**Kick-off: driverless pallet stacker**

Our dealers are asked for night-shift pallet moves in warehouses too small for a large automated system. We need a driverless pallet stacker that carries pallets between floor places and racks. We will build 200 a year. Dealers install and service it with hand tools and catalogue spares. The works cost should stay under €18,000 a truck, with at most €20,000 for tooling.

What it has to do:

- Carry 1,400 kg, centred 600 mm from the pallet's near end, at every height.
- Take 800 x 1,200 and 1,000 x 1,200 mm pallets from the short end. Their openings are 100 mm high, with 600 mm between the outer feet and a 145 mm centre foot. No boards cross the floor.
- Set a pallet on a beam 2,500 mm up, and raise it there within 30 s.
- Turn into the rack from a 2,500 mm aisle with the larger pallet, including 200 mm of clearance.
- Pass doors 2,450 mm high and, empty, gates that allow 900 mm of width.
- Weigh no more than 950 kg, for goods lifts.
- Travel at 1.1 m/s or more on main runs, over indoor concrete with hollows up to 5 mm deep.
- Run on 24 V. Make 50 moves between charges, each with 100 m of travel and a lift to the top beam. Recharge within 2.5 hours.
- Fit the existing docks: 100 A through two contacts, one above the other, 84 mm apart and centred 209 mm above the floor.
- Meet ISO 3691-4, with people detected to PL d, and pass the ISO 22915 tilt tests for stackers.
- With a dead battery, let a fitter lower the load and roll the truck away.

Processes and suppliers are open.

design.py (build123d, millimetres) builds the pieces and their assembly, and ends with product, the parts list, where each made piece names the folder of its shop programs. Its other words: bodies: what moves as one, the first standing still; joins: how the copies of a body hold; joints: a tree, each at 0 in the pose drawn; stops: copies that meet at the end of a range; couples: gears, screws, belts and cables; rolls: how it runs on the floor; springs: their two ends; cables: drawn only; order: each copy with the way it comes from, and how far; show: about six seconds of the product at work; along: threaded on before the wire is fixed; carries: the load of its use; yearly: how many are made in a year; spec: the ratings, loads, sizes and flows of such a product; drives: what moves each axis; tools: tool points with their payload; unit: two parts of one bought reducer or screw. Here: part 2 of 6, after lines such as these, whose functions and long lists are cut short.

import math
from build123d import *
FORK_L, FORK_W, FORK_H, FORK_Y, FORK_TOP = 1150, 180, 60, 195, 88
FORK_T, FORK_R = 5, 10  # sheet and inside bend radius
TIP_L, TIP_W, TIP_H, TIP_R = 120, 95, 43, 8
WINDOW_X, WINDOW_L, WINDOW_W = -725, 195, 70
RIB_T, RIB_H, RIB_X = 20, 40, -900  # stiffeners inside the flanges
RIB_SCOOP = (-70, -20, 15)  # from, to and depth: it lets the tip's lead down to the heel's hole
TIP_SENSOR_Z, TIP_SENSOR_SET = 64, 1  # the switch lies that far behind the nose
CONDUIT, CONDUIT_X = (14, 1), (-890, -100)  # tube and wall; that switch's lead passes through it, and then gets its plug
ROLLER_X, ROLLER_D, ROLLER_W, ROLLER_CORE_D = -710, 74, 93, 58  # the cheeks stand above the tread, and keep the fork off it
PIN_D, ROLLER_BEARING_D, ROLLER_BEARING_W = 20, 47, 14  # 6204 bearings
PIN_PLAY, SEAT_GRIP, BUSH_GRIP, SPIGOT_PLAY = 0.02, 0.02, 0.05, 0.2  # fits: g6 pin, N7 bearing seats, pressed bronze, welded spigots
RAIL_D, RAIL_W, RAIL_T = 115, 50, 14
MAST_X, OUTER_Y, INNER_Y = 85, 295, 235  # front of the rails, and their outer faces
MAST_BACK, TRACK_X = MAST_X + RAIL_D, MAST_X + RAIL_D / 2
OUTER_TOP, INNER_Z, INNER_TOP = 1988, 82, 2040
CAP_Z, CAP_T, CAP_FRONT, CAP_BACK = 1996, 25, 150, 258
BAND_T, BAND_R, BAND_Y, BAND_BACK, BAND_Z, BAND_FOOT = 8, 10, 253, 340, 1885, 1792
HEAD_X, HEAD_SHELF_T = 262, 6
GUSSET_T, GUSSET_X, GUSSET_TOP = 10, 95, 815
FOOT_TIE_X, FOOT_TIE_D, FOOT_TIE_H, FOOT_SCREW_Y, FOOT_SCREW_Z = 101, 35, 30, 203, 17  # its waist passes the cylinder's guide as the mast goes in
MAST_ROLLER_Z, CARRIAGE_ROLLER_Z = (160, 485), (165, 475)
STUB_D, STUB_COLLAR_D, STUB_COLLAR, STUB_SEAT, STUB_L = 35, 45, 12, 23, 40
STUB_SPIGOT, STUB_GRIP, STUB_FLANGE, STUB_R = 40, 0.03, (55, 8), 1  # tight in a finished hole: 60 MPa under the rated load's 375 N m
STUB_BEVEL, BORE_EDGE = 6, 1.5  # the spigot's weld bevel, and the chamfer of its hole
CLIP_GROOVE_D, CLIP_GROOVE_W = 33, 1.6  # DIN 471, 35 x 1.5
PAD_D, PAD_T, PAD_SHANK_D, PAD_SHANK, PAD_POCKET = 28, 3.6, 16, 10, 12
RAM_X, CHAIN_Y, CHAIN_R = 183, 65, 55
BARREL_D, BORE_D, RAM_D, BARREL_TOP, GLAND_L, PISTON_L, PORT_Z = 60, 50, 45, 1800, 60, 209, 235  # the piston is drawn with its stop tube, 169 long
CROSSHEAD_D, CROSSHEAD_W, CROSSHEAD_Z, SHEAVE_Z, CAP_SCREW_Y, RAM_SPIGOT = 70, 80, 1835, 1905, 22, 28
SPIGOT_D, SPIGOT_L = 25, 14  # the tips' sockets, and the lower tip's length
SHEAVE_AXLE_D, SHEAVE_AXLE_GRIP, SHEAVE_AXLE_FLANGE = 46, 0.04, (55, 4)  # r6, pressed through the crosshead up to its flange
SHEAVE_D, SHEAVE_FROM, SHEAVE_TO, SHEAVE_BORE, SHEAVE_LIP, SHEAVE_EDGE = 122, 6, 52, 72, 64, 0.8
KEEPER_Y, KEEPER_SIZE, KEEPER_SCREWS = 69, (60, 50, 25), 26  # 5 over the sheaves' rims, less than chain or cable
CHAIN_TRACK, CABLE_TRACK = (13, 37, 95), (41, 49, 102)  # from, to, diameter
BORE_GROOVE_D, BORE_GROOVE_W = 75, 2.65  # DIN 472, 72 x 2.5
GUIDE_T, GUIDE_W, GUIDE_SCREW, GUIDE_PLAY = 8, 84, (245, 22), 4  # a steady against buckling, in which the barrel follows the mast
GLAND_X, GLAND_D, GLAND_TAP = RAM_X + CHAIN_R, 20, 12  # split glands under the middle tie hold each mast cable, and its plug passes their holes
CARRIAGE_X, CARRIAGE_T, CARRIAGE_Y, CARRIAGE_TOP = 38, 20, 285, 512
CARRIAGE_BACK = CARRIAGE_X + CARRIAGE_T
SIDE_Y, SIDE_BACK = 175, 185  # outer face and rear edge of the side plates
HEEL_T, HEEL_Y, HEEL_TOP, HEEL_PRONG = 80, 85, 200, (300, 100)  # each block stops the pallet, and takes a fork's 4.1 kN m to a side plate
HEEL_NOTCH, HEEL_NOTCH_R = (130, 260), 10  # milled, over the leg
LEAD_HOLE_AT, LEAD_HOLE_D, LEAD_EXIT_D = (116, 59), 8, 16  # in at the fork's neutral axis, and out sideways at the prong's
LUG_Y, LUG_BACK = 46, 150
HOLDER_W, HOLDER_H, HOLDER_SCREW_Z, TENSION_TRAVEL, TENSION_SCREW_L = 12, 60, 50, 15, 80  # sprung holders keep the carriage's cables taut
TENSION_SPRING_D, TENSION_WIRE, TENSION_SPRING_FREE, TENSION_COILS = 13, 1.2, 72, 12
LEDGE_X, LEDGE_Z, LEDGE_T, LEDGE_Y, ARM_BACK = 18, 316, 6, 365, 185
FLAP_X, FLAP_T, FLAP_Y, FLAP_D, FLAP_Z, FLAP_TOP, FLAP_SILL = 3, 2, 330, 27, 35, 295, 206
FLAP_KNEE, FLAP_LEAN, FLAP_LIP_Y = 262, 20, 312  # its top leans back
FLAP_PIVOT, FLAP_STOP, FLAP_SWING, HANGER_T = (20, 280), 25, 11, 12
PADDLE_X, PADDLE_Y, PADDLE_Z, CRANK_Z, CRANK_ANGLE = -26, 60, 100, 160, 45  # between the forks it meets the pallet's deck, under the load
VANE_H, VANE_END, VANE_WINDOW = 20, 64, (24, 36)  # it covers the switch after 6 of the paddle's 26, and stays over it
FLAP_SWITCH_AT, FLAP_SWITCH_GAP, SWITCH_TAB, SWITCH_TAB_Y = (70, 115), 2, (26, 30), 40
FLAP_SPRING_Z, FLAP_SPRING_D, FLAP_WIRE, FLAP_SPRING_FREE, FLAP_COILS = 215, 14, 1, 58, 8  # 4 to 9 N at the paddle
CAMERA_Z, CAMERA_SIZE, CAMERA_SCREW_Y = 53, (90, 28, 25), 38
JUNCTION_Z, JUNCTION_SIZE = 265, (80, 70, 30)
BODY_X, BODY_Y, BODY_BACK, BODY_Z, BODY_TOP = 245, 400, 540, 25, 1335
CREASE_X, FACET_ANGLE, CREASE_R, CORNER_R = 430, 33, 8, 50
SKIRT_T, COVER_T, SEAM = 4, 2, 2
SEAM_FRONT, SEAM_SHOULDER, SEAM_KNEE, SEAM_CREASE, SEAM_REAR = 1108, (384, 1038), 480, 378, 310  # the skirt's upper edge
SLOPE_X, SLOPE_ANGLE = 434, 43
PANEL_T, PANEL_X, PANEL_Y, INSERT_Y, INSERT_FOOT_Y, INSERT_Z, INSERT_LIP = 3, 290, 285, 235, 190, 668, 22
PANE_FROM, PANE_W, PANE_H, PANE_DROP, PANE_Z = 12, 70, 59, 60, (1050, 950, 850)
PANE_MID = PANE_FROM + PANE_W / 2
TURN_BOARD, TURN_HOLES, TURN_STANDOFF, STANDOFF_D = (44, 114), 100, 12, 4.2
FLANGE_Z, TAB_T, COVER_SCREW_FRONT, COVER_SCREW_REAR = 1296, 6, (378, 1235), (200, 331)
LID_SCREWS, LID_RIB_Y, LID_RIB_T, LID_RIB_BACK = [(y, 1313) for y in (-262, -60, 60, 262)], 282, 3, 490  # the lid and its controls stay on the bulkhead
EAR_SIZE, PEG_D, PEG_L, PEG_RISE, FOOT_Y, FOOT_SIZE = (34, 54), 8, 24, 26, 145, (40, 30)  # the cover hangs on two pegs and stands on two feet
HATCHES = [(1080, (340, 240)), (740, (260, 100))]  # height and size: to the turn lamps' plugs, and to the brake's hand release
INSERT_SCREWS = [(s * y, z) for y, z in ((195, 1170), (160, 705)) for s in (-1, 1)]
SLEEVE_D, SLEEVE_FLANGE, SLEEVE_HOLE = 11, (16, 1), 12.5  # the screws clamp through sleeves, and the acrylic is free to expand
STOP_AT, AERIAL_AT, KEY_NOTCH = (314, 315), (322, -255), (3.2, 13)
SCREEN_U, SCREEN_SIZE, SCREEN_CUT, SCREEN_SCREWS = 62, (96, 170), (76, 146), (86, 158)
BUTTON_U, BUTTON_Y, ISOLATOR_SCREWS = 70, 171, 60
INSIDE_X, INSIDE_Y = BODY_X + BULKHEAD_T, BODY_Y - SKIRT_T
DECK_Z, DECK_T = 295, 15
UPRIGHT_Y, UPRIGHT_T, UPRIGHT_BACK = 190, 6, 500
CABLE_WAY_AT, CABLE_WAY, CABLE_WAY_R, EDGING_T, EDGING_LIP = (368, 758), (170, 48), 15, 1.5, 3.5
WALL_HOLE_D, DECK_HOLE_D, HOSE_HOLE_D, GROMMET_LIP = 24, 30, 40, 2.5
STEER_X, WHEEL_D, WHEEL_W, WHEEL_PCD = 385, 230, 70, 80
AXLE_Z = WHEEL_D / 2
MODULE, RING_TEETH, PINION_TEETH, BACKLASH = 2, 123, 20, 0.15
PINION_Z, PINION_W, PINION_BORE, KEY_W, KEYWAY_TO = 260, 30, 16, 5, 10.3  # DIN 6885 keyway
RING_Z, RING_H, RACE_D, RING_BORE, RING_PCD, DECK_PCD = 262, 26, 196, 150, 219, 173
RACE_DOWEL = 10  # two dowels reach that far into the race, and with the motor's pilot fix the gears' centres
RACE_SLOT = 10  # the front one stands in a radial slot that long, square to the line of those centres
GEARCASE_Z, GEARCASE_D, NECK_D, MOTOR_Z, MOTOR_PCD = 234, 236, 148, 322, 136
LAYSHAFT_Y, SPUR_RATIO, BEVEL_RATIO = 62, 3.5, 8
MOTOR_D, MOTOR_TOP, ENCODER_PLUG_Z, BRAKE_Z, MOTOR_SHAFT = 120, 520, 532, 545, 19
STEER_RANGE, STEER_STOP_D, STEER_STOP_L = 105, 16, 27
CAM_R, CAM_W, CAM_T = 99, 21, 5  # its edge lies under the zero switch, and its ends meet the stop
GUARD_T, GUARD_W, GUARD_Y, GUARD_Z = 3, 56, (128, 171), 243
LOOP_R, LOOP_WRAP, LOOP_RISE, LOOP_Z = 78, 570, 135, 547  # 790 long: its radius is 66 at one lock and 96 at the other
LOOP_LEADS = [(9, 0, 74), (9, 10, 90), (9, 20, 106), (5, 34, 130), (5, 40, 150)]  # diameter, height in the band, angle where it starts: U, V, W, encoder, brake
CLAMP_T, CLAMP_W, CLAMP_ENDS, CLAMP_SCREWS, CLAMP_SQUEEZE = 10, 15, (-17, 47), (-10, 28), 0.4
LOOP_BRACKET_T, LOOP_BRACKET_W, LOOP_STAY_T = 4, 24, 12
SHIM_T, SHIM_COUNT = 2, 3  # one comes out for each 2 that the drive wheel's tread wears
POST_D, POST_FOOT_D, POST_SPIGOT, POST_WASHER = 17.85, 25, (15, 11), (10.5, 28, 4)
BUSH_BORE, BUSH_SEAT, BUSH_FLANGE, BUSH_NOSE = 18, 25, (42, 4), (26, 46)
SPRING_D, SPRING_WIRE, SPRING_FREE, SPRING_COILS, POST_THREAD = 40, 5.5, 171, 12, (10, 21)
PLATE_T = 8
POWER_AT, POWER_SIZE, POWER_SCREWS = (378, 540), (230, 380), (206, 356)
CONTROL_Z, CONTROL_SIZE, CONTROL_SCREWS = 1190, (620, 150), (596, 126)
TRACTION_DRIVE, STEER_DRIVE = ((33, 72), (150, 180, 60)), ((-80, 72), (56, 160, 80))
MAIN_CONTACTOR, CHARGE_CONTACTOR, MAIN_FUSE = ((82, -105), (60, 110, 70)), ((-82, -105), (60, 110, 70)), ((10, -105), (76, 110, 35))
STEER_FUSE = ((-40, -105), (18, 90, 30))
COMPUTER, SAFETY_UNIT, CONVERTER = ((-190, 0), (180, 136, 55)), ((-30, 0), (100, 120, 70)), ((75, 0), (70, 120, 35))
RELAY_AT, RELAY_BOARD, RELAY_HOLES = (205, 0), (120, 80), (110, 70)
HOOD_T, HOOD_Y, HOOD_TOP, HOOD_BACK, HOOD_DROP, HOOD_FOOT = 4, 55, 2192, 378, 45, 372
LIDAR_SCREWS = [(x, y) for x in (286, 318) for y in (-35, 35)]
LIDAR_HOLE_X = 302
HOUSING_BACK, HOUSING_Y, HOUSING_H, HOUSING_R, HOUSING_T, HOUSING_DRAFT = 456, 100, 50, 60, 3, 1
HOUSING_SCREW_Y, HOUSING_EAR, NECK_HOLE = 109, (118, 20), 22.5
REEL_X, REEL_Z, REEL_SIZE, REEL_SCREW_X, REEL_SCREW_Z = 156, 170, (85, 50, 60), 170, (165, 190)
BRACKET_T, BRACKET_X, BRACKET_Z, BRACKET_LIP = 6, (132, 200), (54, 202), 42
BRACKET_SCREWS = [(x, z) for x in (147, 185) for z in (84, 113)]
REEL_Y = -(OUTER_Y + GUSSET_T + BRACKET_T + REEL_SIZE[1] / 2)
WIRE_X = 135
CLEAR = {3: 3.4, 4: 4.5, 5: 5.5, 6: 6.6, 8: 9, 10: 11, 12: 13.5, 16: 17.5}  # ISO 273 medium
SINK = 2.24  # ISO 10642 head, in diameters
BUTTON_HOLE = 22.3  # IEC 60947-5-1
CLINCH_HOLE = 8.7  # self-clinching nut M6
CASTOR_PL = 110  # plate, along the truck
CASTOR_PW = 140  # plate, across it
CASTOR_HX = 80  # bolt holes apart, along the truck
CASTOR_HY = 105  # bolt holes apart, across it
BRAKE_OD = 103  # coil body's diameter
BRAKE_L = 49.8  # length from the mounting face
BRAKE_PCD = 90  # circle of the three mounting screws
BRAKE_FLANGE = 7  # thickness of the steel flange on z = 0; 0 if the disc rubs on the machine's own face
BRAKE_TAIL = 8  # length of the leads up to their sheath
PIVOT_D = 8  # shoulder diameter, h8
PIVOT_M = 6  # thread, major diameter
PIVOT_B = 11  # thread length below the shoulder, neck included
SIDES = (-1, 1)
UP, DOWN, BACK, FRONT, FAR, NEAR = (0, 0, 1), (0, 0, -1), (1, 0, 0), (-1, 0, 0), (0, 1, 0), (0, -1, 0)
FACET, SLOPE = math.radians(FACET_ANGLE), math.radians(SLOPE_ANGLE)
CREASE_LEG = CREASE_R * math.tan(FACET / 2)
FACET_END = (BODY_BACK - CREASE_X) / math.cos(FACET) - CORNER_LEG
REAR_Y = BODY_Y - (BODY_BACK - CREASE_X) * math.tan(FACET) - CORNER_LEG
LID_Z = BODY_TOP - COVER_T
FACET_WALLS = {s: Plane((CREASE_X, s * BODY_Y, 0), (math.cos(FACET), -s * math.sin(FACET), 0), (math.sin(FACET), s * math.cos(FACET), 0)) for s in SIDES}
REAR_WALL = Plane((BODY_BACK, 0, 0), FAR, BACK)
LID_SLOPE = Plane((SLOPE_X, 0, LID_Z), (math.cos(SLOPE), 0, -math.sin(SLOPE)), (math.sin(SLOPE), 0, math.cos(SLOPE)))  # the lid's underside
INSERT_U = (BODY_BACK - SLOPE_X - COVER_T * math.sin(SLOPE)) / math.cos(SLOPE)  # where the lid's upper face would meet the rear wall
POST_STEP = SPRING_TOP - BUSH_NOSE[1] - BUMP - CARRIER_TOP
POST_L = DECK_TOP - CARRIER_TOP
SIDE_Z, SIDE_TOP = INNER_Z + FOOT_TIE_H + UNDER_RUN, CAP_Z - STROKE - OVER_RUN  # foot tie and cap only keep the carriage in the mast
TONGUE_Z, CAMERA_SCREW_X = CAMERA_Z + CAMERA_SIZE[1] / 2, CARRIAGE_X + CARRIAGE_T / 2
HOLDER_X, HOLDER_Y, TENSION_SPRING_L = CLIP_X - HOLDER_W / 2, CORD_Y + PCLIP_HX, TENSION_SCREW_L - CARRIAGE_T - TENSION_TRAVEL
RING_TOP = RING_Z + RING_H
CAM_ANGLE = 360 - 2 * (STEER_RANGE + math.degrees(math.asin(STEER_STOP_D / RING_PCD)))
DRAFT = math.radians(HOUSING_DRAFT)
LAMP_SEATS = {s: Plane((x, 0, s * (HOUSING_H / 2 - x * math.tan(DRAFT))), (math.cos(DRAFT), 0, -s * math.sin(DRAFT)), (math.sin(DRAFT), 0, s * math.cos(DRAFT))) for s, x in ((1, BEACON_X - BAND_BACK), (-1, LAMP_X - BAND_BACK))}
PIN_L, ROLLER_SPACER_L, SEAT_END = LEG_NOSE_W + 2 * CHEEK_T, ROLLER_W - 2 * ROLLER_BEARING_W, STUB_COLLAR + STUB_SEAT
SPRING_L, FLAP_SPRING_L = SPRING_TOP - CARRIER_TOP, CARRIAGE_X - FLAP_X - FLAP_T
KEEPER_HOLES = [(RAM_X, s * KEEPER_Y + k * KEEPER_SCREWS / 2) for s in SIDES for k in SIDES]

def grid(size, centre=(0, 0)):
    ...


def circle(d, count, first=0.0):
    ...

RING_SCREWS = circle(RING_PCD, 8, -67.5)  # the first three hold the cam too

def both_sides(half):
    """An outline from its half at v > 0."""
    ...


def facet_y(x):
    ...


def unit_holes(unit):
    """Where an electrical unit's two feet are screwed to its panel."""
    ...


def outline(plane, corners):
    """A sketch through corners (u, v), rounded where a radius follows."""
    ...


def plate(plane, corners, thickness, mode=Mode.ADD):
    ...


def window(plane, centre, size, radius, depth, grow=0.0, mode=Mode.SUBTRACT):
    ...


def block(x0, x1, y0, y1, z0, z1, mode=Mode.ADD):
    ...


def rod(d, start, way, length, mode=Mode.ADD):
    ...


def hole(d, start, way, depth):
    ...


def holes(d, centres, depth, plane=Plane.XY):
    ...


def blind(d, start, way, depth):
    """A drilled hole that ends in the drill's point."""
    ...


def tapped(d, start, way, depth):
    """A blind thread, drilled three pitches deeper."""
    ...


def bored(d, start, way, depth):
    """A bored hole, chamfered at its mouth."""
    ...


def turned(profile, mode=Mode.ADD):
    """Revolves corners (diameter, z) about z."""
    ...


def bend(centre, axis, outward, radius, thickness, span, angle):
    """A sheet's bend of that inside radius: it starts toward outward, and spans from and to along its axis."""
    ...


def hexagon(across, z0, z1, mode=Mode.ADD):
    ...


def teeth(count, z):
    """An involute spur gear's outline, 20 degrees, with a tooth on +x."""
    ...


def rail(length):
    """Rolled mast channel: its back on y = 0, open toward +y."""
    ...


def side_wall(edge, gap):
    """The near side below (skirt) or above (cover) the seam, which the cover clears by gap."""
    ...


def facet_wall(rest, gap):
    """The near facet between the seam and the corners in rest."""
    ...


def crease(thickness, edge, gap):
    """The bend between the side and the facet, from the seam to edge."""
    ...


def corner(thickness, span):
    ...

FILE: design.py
def make_castor_shim():
    with BuildPart() as shim:
        window(Plane.XY, (0, 0), (CASTOR_PL, CASTOR_PW), 20, SHIM_T, mode=Mode.ADD)
        holes(CLEAR[10], grid((CASTOR_HX, CASTOR_HY)), SHIM_T)
    return shim.part


def make_castor_post():
    spigot, end = POST_SPIGOT[0] - PIN_PLAY, -POST_SPIGOT[1]
    with BuildPart() as post:
        turned([(0, end), (spigot - 1, end), (spigot, end + 0.5), (spigot, 0), (POST_FOOT_D, 0), (POST_FOOT_D, POST_STEP), (POST_D, POST_STEP), (POST_D, POST_L - 1), (POST_D - 2, POST_L), (0, POST_L)])
        for z, way in ((end, UP), (POST_L, DOWN)):
            tapped(POST_THREAD[0], (0, 0, z), way, POST_THREAD[1])
    return post.part


def make_castor_bush():
    seat, (flange, lip), (nose, reach) = BUSH_SEAT + BUSH_GRIP, BUSH_FLANGE, BUSH_NOSE
    with BuildPart() as bush:
        turned([(BUSH_BORE, DECK_T), (seat - 2, DECK_T), (seat, DECK_T - 1), (seat, 0), (flange, 0), (flange, -lip), (nose, -lip), (nose, 1 - lip - reach), (nose - 2, -lip - reach), (BUSH_BORE, -lip - reach)])
    return bush.part


def coil(d, wire, length):
    with BuildPart() as spring:
        turned([(d - 2 * wire, 0), (d, 0), (d, length), (d - 2 * wire, length)])
    return spring.part


def make_castor_spring():
    return coil(SPRING_D, SPRING_WIRE, SPRING_L)


def make_steering_pinion():
    with BuildPart() as pinion:
        extrude(teeth(PINION_TEETH, 0), PINION_W, dir=UP)
        hole(PINION_BORE, (0, 0, 0), UP, PINION_W)
        block(0, KEYWAY_TO, -KEY_W / 2, KEY_W / 2, 0, PINION_W, Mode.SUBTRACT)
    return pinion.part


def make_steering_cam():
    with BuildPart() as cam:
        bend((0, 0, 0), UP, NEAR, CAM_R, CAM_W, (0, CAM_T), CAM_ANGLE)
        with Locations(*((*at, CAM_T) for at in RING_SCREWS[:3])):
            CounterSinkHole(CLEAR[8] / 2, SINK * 4, counter_sink_angle=90)
    return cam.part


def make_steering_stop():
    with BuildPart() as stop:
        rod(STEER_STOP_D, (0, 0, 0), UP, STEER_STOP_L)
    return stop.part


def make_pinion_guard():
    t, w, top, (front, back) = GUARD_T, GUARD_W / 2, DECK_Z - GUARD_Z, GUARD_Y
    flap = w - 2 * t
    with BuildPart() as guard:
        plate(Plane.XZ.offset(t - back), [(-w - t, top), (-w - t, 0, 2 * t), (w + t, 0, 2 * t), (w + t, top), (w, top), (w, t, t), (-w, t, t), (-w, top)], back - t - front)
        bend((0, back - t, 2 * t), BACK, DOWN, t, t, (-flap, flap), 90)
        block(-flap, flap, back, back + t, 2 * t, top)
    return guard.part


def make_loop_bracket():
    """It lies under two of the brake's screws, and its leg hangs down toward +x."""
    t, w, face, top = LOOP_BRACKET_T, LOOP_BRACKET_W / 2, LOOP_R - CLAMP_T, BRAKE_Z + BRAKE_L
    (x, y), low = circle(BRAKE_PCD, 3, 60)[0], LOOP_Z + CLAMP_ENDS[0]
    root = face - 3 * t
    with BuildPart() as bracket:
        plate(Plane.XY.offset(top), both_sides([(x - 9, y + 9, 5), (x + 9, y + 9, 5), (root, w)]), t)
        plate(Plane.XZ.offset(-w), [(root, top), (face - t, top, t), (face - t, low), (face, low), (face, top + t, 2 * t), (root, top + t)], 2 * w)
        holes(CLEAR[5], [(x, s * y) for s in SIDES], t, Plane.XY.offset(top))
        holes(4, [(0, LOOP_Z + z) for z in CLAMP_SCREWS], t, Plane.YZ.offset(face - t))
    return bracket.part


def make_loop_stay():
    length, (low, high) = STEER_X - LOOP_R - CLAMP_T - INSIDE_X, CLAMP_ENDS
    with BuildPart() as stay:
        block(0, length, -LOOP_STAY_T / 2, LOOP_STAY_T / 2, low, high)
        for z in CLAMP_SCREWS:
            tapped(4, (length, 0, z), FRONT, 8)
    return stay.part


def make_loop_clamp():
    """One half; its grooves are smaller than the leads."""
    with BuildPart() as half:
        block(0, CLAMP_T, -CLAMP_W / 2, CLAMP_W / 2, *CLAMP_ENDS)
        for d, z, _ in LOOP_LEADS:
            hole(d - CLAMP_SQUEEZE, (0, -CLAMP_W / 2, z), FAR, CLAMP_W)
        holes(CLEAR[4], [(0, z) for z in CLAMP_SCREWS], CLAMP_T, Plane.YZ)
    return half.part


# ---- Inner mast and lifting gear
def inner_rail(side):
    with BuildPart() as inner:
        rail(INNER_TOP - INNER_Z)
        for z in MAST_ROLLER_Z:
            bored(STUB_SPIGOT, (0, 0, z - INNER_Z), FAR, RAIL_T)
        hole(CLEAR[12], (-side * RAIL_D / 2, INNER_Y - FOOT_SCREW_Y, FOOT_SCREW_Z), (side, 0, 0), RAIL_T)  # through the rear flange
    return inner.part


def make_near_inner_rail():
    return inner_rail(-1)


def make_far_inner_rail():
    return inner_rail(1)


def make_mast_cap():
    inner = INNER_Y - RAIL_W
    with BuildPart() as cap:
        plate(Plane.XY, both_sides([(MAST_X, inner - 0.3), (MAST_BACK, inner - 0.3), (MAST_BACK, INNER_Y + 0.3), (CAP_FRONT, INNER_Y + 0.3), (CAP_FRONT, OUTER_Y, 6), (CAP_BACK, OUTER_Y, 6)]), CAP_T)
        holes(CLEAR[8], KEEPER_HOLES, CAP_T)
        holes(CLEAR[12], [(RAM_X, s * CAP_SCREW_Y) for s in SIDES], CAP_T)
    return cap.part


def make_foot_tie():
    """Screwed from the rear, so that it drops out of the raised mast and frees the carriage."""
    end, waist, back = INNER_Y - RAIL_T - 2, FOOT_TIE_X + FOOT_TIE_D, MAST_BACK - RAIL_T
    with BuildPart() as tie:
        plate(Plane.XY, both_sides([(FOOT_TIE_X, end), (back, end), (back, end - FOOT_TIE_D), (waist, end - FOOT_TIE_D, 10)]), FOOT_TIE_H)
        for s in SIDES:
            tapped(12, (back, s * FOOT_SCREW_Y, FOOT_SCREW_Z), FRONT, 20)
    return tie.part


def journal(z):
    """Corners (diameter, z) of a collar, a bearing's seat and its circlip's groove, which stand out from a face at z."""
    clip = SEAT_END + CLIP_GROOVE_W
    corners = [(STUB_COLLAR_D, STUB_COLLAR), (STUB_D, STUB_COLLAR), (STUB_D, SEAT_END), (CLIP_GROOVE_D, SEAT_END), (CLIP_GROOVE_D, clip), (STUB_D, clip), (STUB_D, STUB_L - 0.8), (STUB_D - 1.6, STUB_L), (0, STUB_L)]
    return [(d, z + along) for d, along in corners]


def make_roller_stub():
    spigot, (flange, lip) = STUB_SPIGOT + STUB_GRIP, STUB_FLANGE
    with BuildPart() as stub:
        turned([(0, -RAIL_T), (spigot - 2 * STUB_BEVEL, -RAIL_T), (spigot, STUB_BEVEL - RAIL_T), (spigot, 0, STUB_R), (flange, 0), (flange, lip), (STUB_COLLAR_D, lip), *journal(0)])
        blind(PAD_SHANK_D, (0, 0, STUB_L), DOWN, PAD_POCKET)
    return stub.part


def make_sheave_axle():
    seat, (flange, lip), w = SHEAVE_AXLE_D + SHEAVE_AXLE_GRIP, SHEAVE_AXLE_FLANGE, CROSSHEAD_W / 2
    with BuildPart() as axle:
        turned([*((d, -z) for d, z in reversed(journal(w))), (STUB_COLLAR_D, -w - lip), (flange, -w - lip), (flange, -w), (seat, -w, STUB_R), (seat, w - 2), (STUB_COLLAR_D, w), *journal(w)])
    return axle.part


def make_thrust_pad():
    shank = PAD_SHANK_D + BUSH_GRIP
    with BuildPart() as pad:
        turned([(0, -PAD_SHANK), (shank - 1.6, -PAD_SHANK), (shank, 0.8 - PAD_SHANK), (shank, 0), (PAD_D, 0), (PAD_D, PAD_T - 1), (PAD_D - 2, PAD_T), (0, PAD_T)])
    return pad.part


def make_crosshead():
    top, axis = CAP_Z - CROSSHEAD_Z, SHEAVE_Z - CROSSHEAD_Z
    with BuildPart() as head:
        block(-CROSSHEAD_D / 2, CROSSHEAD_D / 2, -CROSSHEAD_W / 2, CROSSHEAD_W / 2, 0, top)
        blind(SPIGOT_D, (0, 0, 0), UP, RAM_SPIGOT + 2)
        hole(8, (CROSSHEAD_D / 2, 0, RAM_SPIGOT / 2), FRONT, CROSSHEAD_D / 2)  # the screw that keeps the ram's tip in
        bored(SHEAVE_AXLE_D, (0, -CROSSHEAD_W / 2, axis), FAR, CROSSHEAD_W)
        for s in SIDES:
            tapped(12, (0, s * CAP_SCREW_Y, top), DOWN, 24)
    return head.part


def make_sheave():
    bore, edge = SHEAVE_BORE - SEAT_GRIP, SHEAVE_EDGE
    with BuildPart() as sheave:
        turned([(bore + 2 * edge, SHEAVE_FROM), (SHEAVE_D - 2 * edge, SHEAVE_FROM), (SHEAVE_D, SHEAVE_FROM + edge), (SHEAVE_D, SHEAVE_TO - edge), (SHEAVE_D - 2 * edge, SHEAVE_TO), (SHEAVE_LIP, SHEAVE_TO), (SHEAVE_LIP, SEAT_END), (bore, SEAT_END), (bore, SHEAVE_FROM + edge)])
        for z0, z1, d in (CHAIN_TRACK, CABLE_TRACK):
            turned([(d, z0), (SHEAVE_D + 2, z0), (SHEAVE_D + 2, z1), (d, z1)], Mode.SUBTRACT)
        hole(BORE_GROOVE_D, (0, 0, STUB_COLLAR), DOWN, BORE_GROOVE_W)
    return sheave.part


def make_chain_keeper():
    with BuildPart() as keeper:
        Box(*KEEPER_SIZE, align=(Align.CENTER, Align.CENTER, Align.MIN))
        holes(8, [(0, s * KEEPER_SCREWS / 2) for s in SIDES], KEEPER_SIZE[2])
    return keeper.part


def make_cylinder_guide():
    back = GUIDE_SCREW[0] + 17 - RAM_X
    with BuildPart() as guide:
        Cylinder(GUIDE_W / 2, GUIDE_T, align=(Align.CENTER, Align.CENTER, Align.MIN))
        plate(Plane.XY, both_sides([(0, GUIDE_W / 2), (back, GUIDE_W / 2, 8)]), GUIDE_T)
        holes(BARREL_D + 2 * GUIDE_PLAY, [(0, 0)], GUIDE_T)
        holes(CLEAR[8], [(GUIDE_SCREW[0] - RAM_X, s * GUIDE_SCREW[1]) for s in SIDES], GUIDE_T)
    return guide.part


# ---- Carriage and forks: one weldment
def make_carriage_plate():
    half = [(HEEL_Y, TONGUE_Z), (HEEL_Y, HEEL_TOP), (CARRIAGE_Y, HEEL_TOP), (CARRIAGE_Y, CARRIAGE_TOP, 8)]
    with BuildPart() as part:
        plate(Plane.YZ, [*half, *((-c[0], *c[1:]) for c in reversed(half))], CARRIAGE_T)
        window(Plane.YZ, (0, 395), (250, 130), 25, CARRIAGE_T)
        holes(6, [(0, FLAP_SPRING_Z)], CARRIAGE_T, Plane.YZ)
        window(Plane.YZ, (PADDLE_Y - FLAP_T / 2, FLAP_SWITCH_AT[1]), VANE_WINDOW, 6, CARRIAGE_T)  # for the flap's vane
        for s in SIDES:
            tapped(4, (CARRIAGE_T / 2, s * CAMERA_SCREW_Y, TONGUE_Z), UP, 10)
        for at in unit_holes(((0, JUNCTION_Z), JUNCTION_SIZE)):
            tapped(4, (CARRIAGE_T, *at), FRONT, 10)
    return part.part


def heel_block(side, stock=0):
    """Stock is what the torch leaves in the notch for the mill."""
    low, under, (prong, knee), (y, z) = FORK_TOP - FORK_H, FORK_TOP - FORK_T - stock, HEEL_PRONG, LEAD_HOLE_AT
    inner, outer, r = HEEL_NOTCH[0] + stock, HEEL_NOTCH[1] - stock, HEEL_NOTCH_R - stock
    corners = [(HEEL_Y, low), (inner, low), (inner, under, r), (outer, under, r), (outer, low), (prong, low), (prong, knee), (CARRIAGE_Y, HEEL_TOP), (HEEL_Y, HEEL_TOP)]
    with BuildPart() as heel:
        plate(Plane.YZ, [(side * c[0], *c[1:]) for c in corners], HEEL_T)
        hole(LEAD_HOLE_D, (0, side * y, z), BACK, HEEL_T / 2)
        blind(LEAD_EXIT_D, (HEEL_T / 2, side * HEEL_Y, z), (0, side, 0), y - HEEL_Y + LEAD_HOLE_D / 2 + 1)
    return heel.part


def make_near_heel_block():
    return heel_block(-1)


def make_far_heel_block():
    return heel_block(1)


def make_switch_tab():
    length, high = SWITCH_TAB
    with BuildPart() as tab:
        plate(Plane.XZ, both_sides([(0, high / 2), (length, high / 2, 6)]), TAB_T)
        holes(12, [(FLAP_SWITCH_AT[0] - CARRIAGE_BACK, 0)], TAB_T, Plane.XZ)
    return tab.part


def make_carriage_side():
    with BuildPart() as side:
        plate(Plane.XZ, [(CARRIAGE_BACK, HEEL_TOP), (HEEL_T, HEEL_TOP), (HEEL_T, SIDE_Z), (SIDE_BACK, SIDE_Z, 20), (SIDE_BACK, SIDE_TOP, 20), (MAST_X + 15, SIDE_TOP), (MAST_X, CARRIAGE_TOP - 10), (CARRIAGE_BACK, CARRIAGE_TOP - 10)], CARRIAGE_T)
        for z in CARRIAGE_ROLLER_Z:  # chamfered on both faces, so that it serves either side
            for y, way in ((0, NEAR), (-CARRIAGE_T, FAR)):
                bored(STUB_SPIGOT, (TRACK_X, y, z), way, CARRIAGE_T)
    return side.part

def make_anchor_lug():
    with BuildPart() as lug:
        plate(Plane.XY, [(CARRIAGE_BACK, LUG_Y), (LUG_BACK, LUG_Y, 10), (LUG_BACK, SIDE_Y - CARRIAGE_T), (CARRIAGE_BACK, SIDE_Y - CARRIAGE_T)], CARRIAGE_T)
        holes(CLEAR[16], [(RAM_X - CHAIN_R, CHAIN_Y)], CARRIAGE_T)
        holes(PIVOT_D + 0.2, [(HOLDER_X, HOLDER_Y)], CARRIAGE_T)
    return lug.part


def make_cable_holder():
    with BuildPart() as holder:
        Box(HOLDER_W, HOLDER_W, HOLDER_H, align=(Align.CENTER, Align.CENTER, Align.MIN))
        tapped(PIVOT_M, (0, 0, 0), UP, PIVOT_B + 2)
        hole(5, (HOLDER_W / 2, 0, HOLDER_SCREW_Z), FRONT, HOLDER_W)
    return holder.part


def make_tension_spring():
    return coil(TENSION_SPRING_D, TENSION_WIRE, TENSION_SPRING_L)


def make_fork_channel():
    w, t = FORK_W / 2, FORK_T
    with BuildPart() as fork:
        plate(Plane.YZ.offset(TIP_L - FORK_L), [(-w, -FORK_H), (t - w, -FORK_H), (t - w, -t, FORK_R), (w - t, -t, FORK_R), (w - t, -FORK_H), (w, -FORK_H), (w, 0, FORK_R + t), (-w, 0, FORK_R + t)], FORK_L - TIP_L)
        window(Plane.XY, (WINDOW_X, 0), (WINDOW_L, WINDOW_W), 12, -t)
    return fork.part


def make_fork_rib():
    start, end, depth = RIB_SCOOP
    with BuildPart() as rib:
        plate(Plane.XZ.offset(-RIB_T / 2), [(RIB_X, RIB_H - 20), (RIB_X + 200, 0), (0, 0), (0, RIB_H - depth), (end, RIB_H - depth, 30), (start, RIB_H), (RIB_X, RIB_H)], RIB_T)
    return rib.part


def make_fork_conduit():
    with BuildPart() as tube:
        rod(CONDUIT[0], (0, 0, 0), BACK, CONDUIT_X[1] - CONDUIT_X[0])
        hole(CONDUIT[0] - 2 * CONDUIT[1], (0, 0, 0), BACK, CONDUIT_X[1] - CONDUIT_X[0])
    return tube.part


def make_fork_tip():
    with BuildPart() as tip:
        plate(Plane.XY, both_sides([(0, TIP_W / 2, TIP_R + FORK_T), (TIP_L, FORK_W / 2)]), FORK_T)
    return tip.part


def make_fork_nose():
    """Its flanks end in line with the channel's flanges, and leave a V for the weld."""
    spread, outer = (FORK_W - TIP_W) / 2 - FORK_T, TIP_R + FORK_T
    splay = math.atan2(spread, TIP_L) + math.asin(FORK_T / math.hypot(spread, TIP_L))
    leg, low = outer * math.tan(math.pi / 4 - splay / 2), FORK_T - TIP_H
    end = TIP_L / math.cos(splay) - FORK_T * math.tan(splay)
    flank = Plane((0, -TIP_W / 2, 0), (math.cos(splay), -math.sin(splay), 0), (-math.sin(splay), -math.cos(splay), 0))
    with BuildPart() as nose:
        block(0, FORK_T, leg - TIP_W / 2, 0, low, 0)
        bend((outer, leg - TIP_W / 2, 0), UP, FRONT, TIP_R, FORK_T, (low, 0), 90 - math.degrees(splay))
        plate(flank, [(leg, 0), (leg, low), (end, FORK_T - FORK_H), (end, 0)], -FORK_T)
        mirror(about=Plane.XZ)
        hole(12, (0, 0, TIP_SENSOR_Z - FORK_TOP + FORK_T), BACK, FORK_T)
    return nose.part


def make_carriage_ledge():
    arm = OUTER_Y + GUSSET_T + 6
    with BuildPart() as ledge:
        plate(Plane.XY, [(LEDGE_X, -LEDGE_Y, 3), (ARM_BACK, -LEDGE_Y, 8), (ARM_BACK, -arm, 8), (CARRIAGE_BACK + 15, -arm), (CARRIAGE_BACK, -CARRIAGE_Y), (CARRIAGE_X, -CARRIAGE_Y),
                         (CARRIAGE_X, CARRIAGE_Y), (CARRIAGE_BACK, CARRIAGE_Y), (CARRIAGE_BACK, FLAP_Y + 5, 8), (LEDGE_X, FLAP_Y + 5, 3)], LEDGE_T)
        holes(5, [(WIRE_X, REEL_Y)], LEDGE_T)
    return ledge.part


def make_flap_hanger():
    x, z = FLAP_PIVOT
    with BuildPart() as hanger:
        plate(Plane.XZ.offset(-HANGER_T / 2), [(x - 7, z - FLAP_STOP - 9, 6), (x + 14, z - FLAP_STOP - 9, 6), (CARRIAGE_BACK - 8, LEDGE_Z), (LEDGE_X + 2, LEDGE_Z), (x - 7, z + 8)], HANGER_T)
        holes(6, [(x, z), (x, z - FLAP_STOP)], HANGER_T, Plane.XZ.offset(-HANGER_T / 2))
    return hanger.part


def make_load_flap():
    x, z = FLAP_PIVOT
    front, back, t, play = FLAP_X, FLAP_X + FLAP_D, FLAP_T, PIVOT_D + 0.3
    swing, lean, crank = (math.radians(a) for a in (FLAP_SWING, FLAP_LEAN, CRANK_ANGLE))
    lip, inset, paddle_top = front + (FLAP_TOP - FLAP_KNEE) * math.tan(lean), t * math.tan(crank / 2), CRANK_Z - (front - PADDLE_X) / math.tan(crank)
    shoulder = FLAP_KNEE - 3 * t
    with BuildPart() as flap:
        plate(Plane.XY.offset(FLAP_Z), both_sides([(front, FLAP_Y, 2 * t), (back, FLAP_Y), (back, FLAP_Y - t), (front + t, FLAP_Y - t, t)]), shoulder - FLAP_Z)
        for y in (FLAP_Y, t - FLAP_Y):  # ears
            plate(Plane.XZ.offset(-y), [(front + 2 * t + 1, shoulder), (back, shoulder), (back, FLAP_TOP, 4), (lip, FLAP_TOP, 4)], t)
        plate(Plane.XZ.offset(-FLAP_LIP_Y), [(front, shoulder), (front, FLAP_KNEE, 2 * t), (lip, FLAP_TOP), (lip + t * math.cos(lean), FLAP_TOP - t * math.sin(lean)),
                                             (front + t, FLAP_KNEE - t * math.tan(lean / 2), t), (front + t, shoulder)], 2 * FLAP_LIP_Y)
        window(Plane.YZ.offset(front), (0, 0), (2 * (HEEL_PRONG[0] + 5), 2 * FLAP_SILL), 6, t)  # over the forks and their heels
        plate(Plane.XZ.offset(2 * t - PADDLE_Y), [(front, FLAP_SILL), (front, CRANK_Z, t), (PADDLE_X, paddle_top, 2 * t), (PADDLE_X, PADDLE_Z), (PADDLE_X + t, PADDLE_Z),
                                                  (PADDLE_X + t, paddle_top - inset, t), (front + t, CRANK_Z - inset, 2 * t), (front + t, FLAP_SILL)], 2 * (PADDLE_Y - 2 * t))
        bend((PADDLE_X + 2 * t, PADDLE_Y - 2 * t, 0), UP, FAR, t, t, (PADDLE_Z + t, PADDLE_Z + t + VANE_H), 90)
        block(PADDLE_X + 2 * t, VANE_END, PADDLE_Y - t, PADDLE_Y, PADDLE_Z + t, PADDLE_Z + t + VANE_H)
        for s in SIDES:
            hole(play, (x, s * FLAP_Y, z), (0, -s, 0), t)
        with BuildSketch(Plane.XZ):  # its ends stop the flap both ways
            with Locations((x - FLAP_STOP * math.sin(swing) / 2, z - FLAP_STOP * (1 + math.cos(swing)) / 2)):
                SlotOverall(2 * FLAP_STOP * math.sin(swing / 2) + PIVOT_D, play, rotation=-FLAP_SWING / 2)
        extrude(amount=FLAP_Y, both=True, mode=Mode.SUBTRACT)
        hole(CLINCH_HOLE, (front, 0, FLAP_SPRING_Z), BACK, t)
    return flap.part


def make_flap_spring():
    return coil(FLAP_SPRING_D, FLAP_WIRE, FLAP_SPRING_L)


# ---- Cover
def pane(gap):
    """A slanted side window's corners about its middle, smaller by gap all round."""
    w, h = PANE_W / 2 - gap, PANE_H / 2 - gap * math.hypot(1, PANE_DROP / PANE_W)
    drop = w * PANE_DROP / PANE_W
    return [(-w, drop - h, 2), (w, -drop - h, 2), (w, h - drop, 2), (-w, drop + h, 2)]


def make_cover():
    rim = lambda x: LID_Z - SEAM / math.cos(SLOPE) - max(x - SLOPE_X, 0) * math.tan(SLOPE)  # a seam under the lid
    wall, centre = FACET_WALLS[-1], Vector(BODY_BACK - CORNER_R, -REAR_Y, 0)
    high = rim(CREASE_X + FACET_END * math.cos(FACET))
    with BuildPart() as cover:
        extrude(side_wall(rim(0), SEAM), COVER_T, dir=FAR)
        extrude(facet_wall([(FACET_END, high), ((SLOPE_X - CREASE_X) / math.cos(FACET), rim(0)), (CREASE_LEG, rim(0))], SEAM), COVER_T, dir=-wall.z_dir)
        add(crease(COVER_T, rim(0), SEAM))
        corner(COVER_T, (SEAM_REAR + SEAM, high))
        block(BODY_BACK - COVER_T, BODY_BACK, -REAR_Y, 0, SEAM_REAR + SEAM, high)
        sections = []
        for angle in (math.radians(FACET_ANGLE - 6 + k * (96 - FACET_ANGLE) / 8) for k in range(9)):  # the rim falls with the slope round the corner
            out, z = Vector(math.sin(angle), -math.cos(angle), 0), rim(centre.X + CORNER_R * math.sin(angle)) + 0.1
            sections.append(outline(Plane(centre, out, out.cross(Vector(UP))), [(CORNER_R - 8, z), (CORNER_R + 6, z), (CORNER_R + 6, LID_Z), (CORNER_R - 8, LID_Z)]))
        loft(sections, mode=Mode.SUBTRACT)
        block(BODY_BACK - 8, BODY_BACK + 6, -REAR_Y, 0, rim(BODY_BACK), LID_Z, Mode.SUBTRACT)
        for z in PANE_Z:
            plate(wall, [(PANE_MID + u, z + v, r) for u, v, r in pane(0)], -COVER_T, Mode.SUBTRACT)
        holes(STANDOFF_D, [(PANE_MID, PANE_Z[1] + s * TURN_HOLES / 2) for s in SIDES], COVER_T, wall.offset(-COVER_T))
        hole(CLEAR[6], (BODY_BACK, -COVER_SCREW_REAR[0], COVER_SCREW_REAR[1]), FRONT, COVER_T)
        mirror(about=Plane.XZ)
        for z, size in HATCHES:  # behind the insert
            window(REAR_WALL, (0, z), size, 25, -COVER_T)
        holes(CLINCH_HOLE, INSERT_SCREWS, COVER_T, REAR_WALL.offset(-COVER_T))
    return cover.part


def make_cover_ear():
    """About its screw, with the cover's wall toward +y; turned round, it is the near one."""
    (w, h), wall = EAR_SIZE, BODY_Y - COVER_T - COVER_SCREW_FRONT[0]
    low, high, face = (PEG_RISE - h) / 2, (PEG_RISE + h) / 2, Plane.YZ.offset(-TAB_T / 2)
    with BuildPart() as ear:
        plate(face, [(wall, low), (wall, high), (wall - w, high, 6), (wall - w, low, 6)], TAB_T)
        holes(6, [(0, 0)], TAB_T, face)
        holes(PEG_D + 0.2, [(0, PEG_RISE)], TAB_T, face)
    return ear.part


def make_cover_foot():
    with BuildPart() as foot:
        window(Plane.YZ, (0, FOOT_SIZE[1] / 2), FOOT_SIZE, 4, TAB_T, mode=Mode.ADD)
    return foot.part


def console_holes(depth):
    """What goes through both the lid and the top panel."""
    holes(12.5, [AERIAL_AT], depth, Plane.XY.offset(LID_Z))
    window(LID_SLOPE, (SCREEN_U, 0), (SCREEN_CUT[0] + 1, SCREEN_CUT[1] + 1), 3, depth)
    holes(CLEAR[3], grid(SCREEN_SCREWS, (SCREEN_U, 0)), depth, LID_SLOPE)
    holes(BUTTON_HOLE, [(BUTTON_U, s * BUTTON_Y) for s in SIDES], depth, LID_SLOPE)
    holes(CLEAR[5], [(BUTTON_U, BUTTON_Y + s * ISOLATOR_SCREWS / 2) for s in SIDES], depth, LID_SLOPE)


def make_cover_lid():
    t, leg, edge = COVER_T, COVER_T * math.tan(SLOPE / 2), facet_y(SLOPE_X + 1)
    end = (BODY_BACK - t - SLOPE_X) / math.cos(SLOPE)
    with BuildPart() as lid:
        plate(Plane.XY.offset(LID_Z), both_sides([(INSIDE_X + 2 * t, BODY_Y), (CREASE_X - 1, BODY_Y), (SLOPE_X - leg, edge)]), t)
        bend((SLOPE_X - leg, 0, LID_Z - t), FAR, UP, t, t, (-edge, edge), SLOPE_ANGLE)
        plate(LID_SLOPE, both_sides([(leg, edge), (end, facet_y(BODY_BACK - t) - 1, CORNER_R + 25)]), t)
        bend((INSIDE_X + 2 * t, 0, LID_Z - t), FAR, FRONT, t, t, (-INSIDE_Y, INSIDE_Y), 90)
        block(INSIDE_X, INSIDE_X + t, -INSIDE_Y, INSIDE_Y, FLANGE_Z, LID_Z - t)
        holes(CLINCH_HOLE, LID_SCREWS, t, Plane.YZ.offset(INSIDE_X))
        holes(BUTTON_HOLE, [(STOP_AT[0], s * STOP_AT[1]) for s in SIDES], t, Plane.XY.offset(LID_Z))
        block(STOP_AT[0] - KEY_NOTCH[0] / 2, STOP_AT[0] + KEY_NOTCH[0] / 2, STOP_AT[1], STOP_AT[1] + KEY_NOTCH[1], LID_Z, BODY_TOP, Mode.SUBTRACT)  # clocks the key switch
        console_holes(t)
    return lid.part


def make_lid_rib():
    front, end = INSIDE_X + COVER_T, LID_Z - (LID_RIB_BACK - SLOPE_X) * math.tan(SLOPE)
    with BuildPart() as rib:
        plate(Plane.XZ.offset(-LID_RIB_T / 2), [(front, FLANGE_Z), (front, LID_Z, 4), (SLOPE_X, LID_Z, 4), (LID_RIB_BACK, end), (LID_RIB_BACK - 10, end - 10), (SLOPE_X - 15, FLANGE_Z, 20)], LID_RIB_T)
    return rib.part


def make_top_panel():
    leg = COVER_T * math.tan(SLOPE / 2)
    with BuildPart() as panel:
        plate(Plane.XY.offset(BODY_TOP), both_sides([(PANEL_X, PANEL_Y, 20), (SLOPE_X - leg, PANEL_Y)]), PANEL_T)
        bend((SLOPE_X - leg, 0, LID_Z - COVER_T), FAR, UP, 2 * COVER_T, PANEL_T, (-PANEL_Y, PANEL_Y), SLOPE_ANGLE)
        plate(LID_SLOPE.offset(COVER_T), both_sides([(leg, PANEL_Y), (INSERT_U - INSERT_LIP - 1, INSERT_Y + 7)]), PANEL_T)
        console_holes(COVER_T + PANEL_T)
    return panel.part


def make_rear_insert():
    leg = PANEL_T * math.tan(math.pi / 4 - SLOPE / 2)
    top = LID_SLOPE.from_local_coords((INSERT_U, 0, COVER_T)).Z - leg
    with BuildPart() as insert:
        plate(REAR_WALL, [(-INSERT_Y, top), (-INSERT_FOOT_Y, INSERT_Z, 35), (INSERT_FOOT_Y, INSERT_Z, 35), (INSERT_Y, top)], PANEL_T)
        bend((BODY_BACK - PANEL_T, 0, top), FAR, LID_SLOPE.z_dir, PANEL_T, PANEL_T, (-INSERT_Y, INSERT_Y), 90 - SLOPE_ANGLE)
        plate(LID_SLOPE.offset(COVER_T), both_sides([(INSERT_U - INSERT_LIP, INSERT_Y + 7), (INSERT_U - leg, INSERT_Y)]), PANEL_T)
        holes(SLEEVE_HOLE, INSERT_SCREWS, PANEL_T, REAR_WALL)
    return insert.part


def make_side_pane():
    with BuildPart() as part:
        plate(Plane.XY.offset(-COVER_T / 2), pane(0.3), COVER_T)
    return part.part


def make_pane_backing():
    w, h = PANE_W / 2 + 7, PANE_Z[0] - PANE_Z[1] + (PANE_H + PANE_DROP) / 2 + 10
    with BuildPart() as backing:
        plate(Plane.XY, both_sides([(-w, h, 6), (w, h, 6)]), PANEL_T)
        holes(6.6, [(0, s * TURN_HOLES / 2) for s in SIDES], PANEL_T)
    return backing.part


# ---- Head, brackets, panels and boards
def make_lidar_hood():
    t, top = HOOD_T, HOOD_TOP - OUTER_TOP
    flat, start = HOOD_Y - 2 * t, HEAD_X + 3 * t
    with BuildPart() as hood:
        plate(Plane.XZ.offset(-flat), [(HOOD_FOOT, 0), (HOOD_FOOT, t), (HEAD_X + t, t, t), (HEAD_X + t, top - t, t), (HOOD_BACK, top - t), (HOOD_BACK, top), (HEAD_X, top, 2 * t), (HEAD_X, 0, 2 * t)], 2 * flat)
        for s in SIDES:
            bend((0, s * flat, top - 2 * t), BACK, UP if s < 0 else FAR, t, t, (start, HOOD_BACK), 90)
            plate(Plane.XZ.offset(-s * (HOOD_Y - t / 2) - t / 2), [(start, top - 2 * t), (start, top - HOOD_DROP, 3), (HOOD_BACK + 18, top - HOOD_DROP, 3), (HOOD_BACK, top - 2 * t)], t)
        holes(CLEAR[5], LIDAR_SCREWS, t)
        holes(24, [(LIDAR_HOLE_X, 0)], t)
    return hood.part


def housing_body(wall):
    """The lamp housing's outside, or its hollow, drafted toward the rear."""
    back, fall = HOUSING_BACK - BAND_BACK - wall, math.tan(DRAFT)
    half, high = HOUSING_Y - wall / math.cos(DRAFT), HOUSING_H / 2 - wall / math.cos(DRAFT)
    with BuildPart(mode=Mode.PRIVATE) as body:
        plate(Plane.XY.offset(-HOUSING_H), both_sides([(0, half), (back, half - back * fall, HOUSING_R - wall)]), 2 * HOUSING_H)
        plate(Plane.XZ.offset(-2 * half), both_sides([(0, high), (2 * back, high - 2 * back * fall)]), 4 * half, Mode.INTERSECT)
        fillet(body.edges().filter_by(lambda e: e.center().X > 1 and abs(e.center().Z) > 1), 5 - wall)
    return body.part


def housing_moulding():
    with BuildPart(mode=Mode.PRIVATE) as housing:
        add(housing_body(0))
        plate(Plane.YZ, both_sides([(s * HOUSING_EAR[0], HOUSING_EAR[1] / 2, 6) for s in SIDES]), HOUSING_T)
        add(housing_body(HOUSING_T), mode=Mode.SUBTRACT)
        holes(CLEAR[5], [(s * HOUSING_SCREW_Y, 0) for s in SIDES], HOUSING_T, Plane.YZ)
    return housing.part


def make_lamp_housing():
    with BuildPart() as housing:
        add(housing_moulding())
        for seat in LAMP_SEATS.values():
            hole(NECK_HOLE, seat.origin + seat.z_dir, -seat.z_dir, HOUSING_T + 2)
    return housing.part


def make_encoder_bracket():
    t, (low, top) = BRACKET_T, BRACKET_Z
    with BuildPart() as bracket:
        plate(Plane.YZ.offset(BRACKET_X[0]), [(0, top), (-t, top), (-t, low + t, 8), (-BRACKET_LIP, low + t), (-BRACKET_LIP, low), (0, low, 8 + t)], BRACKET_X[1] - BRACKET_X[0])
        holes(CLEAR[8], BRACKET_SCREWS, t, Plane.XZ)
        holes(5, [(REEL_SCREW_X, z) for z in REEL_SCREW_Z], t, Plane.XZ)
    return bracket.part


def mounting_plate(size, thickness):
    plate(Plane.XY, both_sides([(-size[0] / 2, size[1] / 2, 4), (size[0] / 2, size[1] / 2, 4)]), thickness)


POWER_UNITS = (TRACTION_DRIVE, STEER_DRIVE, MAIN_CONTACTOR, CHARGE_CONTACTOR, MAIN_FUSE, STEER_FUSE)
CONTROL_UNITS = (COMPUTER, SAFETY_UNIT, CONVERTER)


def make_power_panel():
    with BuildPart() as panel:
        mounting_plate(POWER_SIZE, PLATE_T)
        holes(6, grid(POWER_SCREWS), PLATE_T)
        holes(4, [at for unit in POWER_UNITS for at in unit_holes(unit)], PLATE_T)
    return panel.part


def make_control_panel():
    with BuildPart() as panel:
        mounting_plate(CONTROL_SIZE, PLATE_T)
        holes(CLEAR[6], grid(CONTROL_SCREWS), PLATE_T)
        holes(4, [at for unit in CONTROL_UNITS for at in unit_holes(unit)], PLATE_T)
        holes(3, grid(RELAY_HOLES, RELAY_AT), PLATE_T)
    return panel.part


def make_relay_board():
    with BuildPart() as board:
        Box(*RELAY_BOARD, 1.6, align=(Align.CENTER, Align.CENTER, Align.MIN))
        holes(3.2, grid(RELAY_HOLES), 1.6)
    return board.part


def make_turn_lamp_board():
    with BuildPart() as board:
        Box(*TURN_BOARD, 1.6, align=(Align.CENTER, Align.CENTER, Align.MIN))
        holes(3.2, [(0, s * TURN_HOLES / 2) for s in SIDES], 1.6)
    return board.part


# ---- Standard fasteners
def cap_screw(d, length):
    head = {3: 5.5, 4: 7, 5: 8.5, 6: 10, 8: 13, 10: 16, 12: 18}[d]
    with BuildPart() as screw:  # ISO 4762
        turned([(0, -length), (0.85 * d, -length), (d, 0.1 * d - length), (d, 0), (head, 0), (head, 0.9 * d), (head - 0.2 * d, d), (0, d)])
        hexagon({3: 2.5, 4: 3, 5: 4, 6: 5, 8: 6, 10: 8, 12: 10}[d], 0.45 * d, d, Mode.SUBTRACT)
    return screw.part


def button_screw(d, length):
    head, high = {5: (9.5, 2.75), 6: (10.5, 3.3), 8: (14, 4.4)}[d]
    with BuildPart() as screw:  # ISO 7380
        turned([(0, -length), (0.85 * d, -length), (d, 0.1 * d - length), (d, 0), (head, 0), (head, 0.2 * high), (0.6 * head, high, 0.3 * d), (0, high)])
        hexagon(d // 2 + 1, 0.35 * high, high, Mode.SUBTRACT)
    return screw.part


def sunk_screw(d, length):
    with BuildPart() as screw:  # ISO 10642
        turned([(0, -length), (0.8 * d, -length), (d, 0.1 * d - length), (d, (1 - SINK) * d / 2), (SINK * d, 0), (0, 0)])
        hexagon(d // 2 + 1, -0.4 * d, 0, Mode.SUBTRACT)
    return screw.part


def hex_bolt(d, length, across, high):
    with BuildPart() as bolt:  # ISO 4017
        rod(d, (0, 0, 0), DOWN, length)
        hexagon(across, 0, high)
    return bolt.part


def dowel(d, length):
    with BuildPart() as pin:  # ISO 8734, m6
        rod(d + 0.01, (0, 0, 0), UP, length)
        chamfer(pin.edges().filter_by(GeomType.CIRCLE), 0.1 * d)
    return pin.part


def nut(d, across, high):
    with BuildPart() as part:
        hexagon(across, 0, high)
        hole(d, (0, 0, 0), UP, high)
    return part.part


def ring(bore, d, high, z=0.0):
    with BuildPart() as part:
        turned([(bore, z), (d, z), (d, z + high), (bore, z + high)])
    return part.part


def clinch_nut():
    with BuildPart() as part:
        turned([(6, -0.9), (CLINCH_HOLE, -0.9), (CLINCH_HOLE, 0), (11, 0), (11, 4), (6, 4)])
    return part.part


def flanged_sleeve():
    (d, lip), bore = SLEEVE_FLANGE, CLEAR[6]
    with BuildPart() as sleeve:
        turned([(bore, 0), (SLEEVE_D, 0), (SLEEVE_D, PANEL_T), (d, PANEL_T), (d, PANEL_T + lip), (bore, PANEL_T + lip)])
    return sleeve.part


def blind_standoff():
    with BuildPart() as part:
        turned([(0, 0), (STANDOFF_D, 0), (STANDOFF_D, TURN_STANDOFF), (3, TURN_STANDOFF), (3, TURN_STANDOFF - 5), (0, TURN_STANDOFF - 5)])
    return part.part


def cable_gland():
    with BuildPart() as gland:  # M20 x 1.5, with its split insert
        hexagon(24, 0, 4)
        turned([(0, -9), (GLAND_D, -9), (GLAND_D, 6), (24, 6), (24, 16), (16, 22), (0, 22)])
        hole(7.2, (0, 0, -9), UP, 31)
    return gland.part


def edge_trim():
    with BuildPart() as trim:
        for offset, depth, grow in ((-EDGING_T, EDGING_T, EDGING_LIP), (0, UPRIGHT_T, EDGING_T), (UPRIGHT_T, EDGING_T, EDGING_LIP)):
            window(Plane.XZ.offset(offset), CABLE_WAY_AT, CABLE_WAY, CABLE_WAY_R, depth, grow, Mode.ADD)
        window(Plane.XZ.offset(-EDGING_T), CABLE_WAY_AT, CABLE_WAY, CABLE_WAY_R, UPRIGHT_T + 2 * EDGING_T)
    return trim.part


def grommet(d, wall):
    bore, rim = d - 2 * GROMMET_LIP, d + 2 * GROMMET_LIP
    with BuildPart() as part:
        turned([(bore, -2), (rim, -2, 1), (rim, 0), (d, 0), (d, wall), (rim, wall), (rim, wall + 2, 1), (bore, wall + 2)])
    return part.part


def tread(d, core, width):
    with BuildPart() as part:
        turned([(core, -width / 2), (d, -width / 2, 4), (d, width / 2, 4), (core, width / 2)])
    return part.part


def roller_core():
    w, seat, bore = ROLLER_W / 2, ROLLER_SPACER_L / 2, ROLLER_BEARING_D - SEAT_GRIP
    with BuildPart() as core:
        turned([(bore, seat), (41, seat), (41, 0), (ROLLER_CORE_D, 0), (ROLLER_CORE_D, w), (bore + 1, w), (bore, w - 0.5)])
        mirror(about=Plane.XY)
    return core.part


def wheel_centre():
    w = WHEEL_W / 2
    with BuildPart() as centre:
        turned([(55.2, 0), (160, 0, 6), (170, -w), (196, -w), (196, w), (170, w), (160, 14, 6), (55.2, 14)])
        holes(13, circle(WHEEL_PCD, 5), 14)
    return centre.part


def gearbox_housing():
    axle, top = (0, 40, AXLE_Z), RING_Z
    with BuildPart() as case:
        turned([(0, GEARCASE_Z), (GEARCASE_D, GEARCASE_Z), (GEARCASE_D, top), (NECK_D, top), (NECK_D, MOTOR_Z), (0, MOTOR_Z)])
        rod(140, axle, FAR, 56)
        plate(Plane.XY.offset(AXLE_Z), [(-55, 40, 8), (55, 40, 8), (55, 96, 20), (-55, 96, 20)], GEARCASE_Z - AXLE_Z)
        hole(40.1, axle, FAR, 51)
        hole(124, (0, 50, AXLE_Z), FAR, 34.1)
        hole(19.1, (0, LAYSHAFT_Y, AXLE_Z + 40), UP, top - AXLE_Z - 42)
        hole(100, (0, LAYSHAFT_Y, GEARCASE_Z + 5.9), UP, 16.2)
        hole(28, (0, 0, GEARCASE_Z + 5.9), UP, 60)
        hole(40.1, (0, 0, MOTOR_Z), DOWN, 42.1)
        for x, y in RING_SCREWS:
            hole(8, (x, y, top), DOWN, 17)
        for x, y in circle(MOTOR_PCD, 4, 45):
            hole(6, (x, y, MOTOR_Z), DOWN, 14)
    return case.part


def gearbox_output():
    with BuildPart() as hub:  # hub, shaft and crown wheel, about z
        turned([(0, 0), (55, 0), (55, 14), (110, 14), (110, 39.9), (40, 39.9), (40, 72), (120, 72), (120, 84), (40, 84), (40, 90), (0, 90)])
        for x, y in circle(WHEEL_PCD, 5):
            rod(12, (x, y, 14), DOWN, 30)
    return hub.part


def gearbox_layshaft():
    low = GEARCASE_Z + 6
    with BuildPart() as shaft:
        turned([(0, AXLE_Z + 42), (19, AXLE_Z + 42), (19, low), (96, low), (96, low + 16), (19, low + 16), (19, RING_Z - 3), (0, RING_Z - 3)])
    return shaft.part


def gearbox_input():
    with BuildPart() as pinion:
        turned([(0, GEARCASE_Z + 6), (27, GEARCASE_Z + 6), (27, MOTOR_Z - 42), (40, MOTOR_Z - 42), (40, MOTOR_Z - 0.2), (MOTOR_SHAFT, MOTOR_Z - 0.2), (MOTOR_SHAFT, MOTOR_Z - 34), (0, MOTOR_Z - 34)])
        block(-3, 3, 0, MOTOR_SHAFT / 2 + 2.8, MOTOR_Z - 32, MOTOR_Z, Mode.SUBTRACT)
    return pinion.part


def traction_stator():
    with BuildPart() as case:
        turned([(MOTOR_SHAFT + 0.1, MOTOR_Z), (NECK_D, MOTOR_Z), (NECK_D, MOTOR_Z + 10), (MOTOR_D, MOTOR_Z + 10), (MOTOR_D, MOTOR_TOP), (MOTOR_SHAFT + 0.1, MOTOR_TOP), (MOTOR_SHAFT + 0.1, MOTOR_TOP - 19.9), (71, MOTOR_TOP - 19.9), (71, MOTOR_Z + 27.9), (MOTOR_SHAFT + 0.1, MOTOR_Z + 27.9)])
        for z in range(MOTOR_Z + 30, MOTOR_TOP - 70, 14):  # cooling ribs
            turned([(MOTOR_D - 8, z), (MOTOR_D + 2, z), (MOTOR_D + 2, z + 6), (MOTOR_D - 8, z + 6)], Mode.SUBTRACT)
        block(-32, 32, 45, 86, MOTOR_TOP - 55, MOTOR_TOP - 5)  # terminal box
        holes(CLEAR[6], circle(MOTOR_PCD, 4, 45), 10, Plane.XY.offset(MOTOR_Z))
    return case.part


def traction_rotor():
    d = MOTOR_SHAFT
    with BuildPart() as rotor:
        turned([(0, MOTOR_Z - 32), (d, MOTOR_Z - 32), (d, MOTOR_Z + 28), (70, MOTOR_Z + 28), (70, MOTOR_TOP - 20), (d, MOTOR_TOP - 20), (d, BRAKE_Z + 30), (0, BRAKE_Z + 30)])
        for z in (MOTOR_Z - 28, BRAKE_Z + BRAKE_FLANGE):  # keys, DIN 6885
            block(-3, 3, 0, d / 2 + 2.5, z, z + 20)
    return rotor.part


def traction_encoder():
    with BuildPart() as encoder:
        turned([(MOTOR_SHAFT + 1, MOTOR_TOP), (BRAKE_OD, MOTOR_TOP), (BRAKE_OD, BRAKE_Z), (MOTOR_SHAFT + 1, BRAKE_Z)])
        out = Vector(BACK).rotate(Axis.Z, LOOP_LEADS[3][2])
        rod(14, out * (BRAKE_OD / 2 - 6) + (0, 0, ENCODER_PLUG_Z), out, 6 + BRAKE_TAIL)  # socket
        holes(5, circle(BRAKE_PCD, 3, 90), 16, Plane.XY.offset(BRAKE_Z - 16))
    return encoder.part


def slewing_gear():
    with BuildPart() as gear:
        extrude(teeth(RING_TEETH, RING_Z), RING_H, dir=UP)
        hole(RACE_D + 0.2, (0, 0, RING_Z), UP, RING_H)
        hole(RACE_D + 5.2, (0, 0, RING_Z + 10.9), UP, 8.2)
        first = 22.5 - RING_TURN
        holes(CLEAR[8], circle(RING_PCD, 8, first), RING_H, Plane.XY.offset(RING_Z))
        holes(14, circle(RING_PCD, 8, first), 9, Plane.XY.offset(RING_TOP - 9))
    return gear.part


def slewing_race():
    with BuildPart() as race:
        turned([(RING_BORE, RING_Z + 4), (RACE_D, RING_Z + 4), (RACE_D, RING_Z + 11), (RACE_D + 5, RING_Z + 11), (RACE_D + 5, RING_Z + 19), (RACE_D, RING_Z + 19), (RACE_D, DECK_Z), (RING_BORE, DECK_Z)])
        holes(8, circle(DECK_PCD, 8, 22.5), 19, Plane.XY.offset(DECK_Z - 19))
        with BuildSketch(Plane.XY.offset(DECK_Z)):
            with Locations((DECK_PCD / 2, 0)):
                Circle((PEG_D + PIN_PLAY) / 2)
            with Locations((-DECK_PCD / 2, 0)):
                SlotOverall(RACE_SLOT, PEG_D + PIN_PLAY)
        extrude(amount=-RACE_DOWEL - 2, mode=Mode.SUBTRACT)
    return race.part
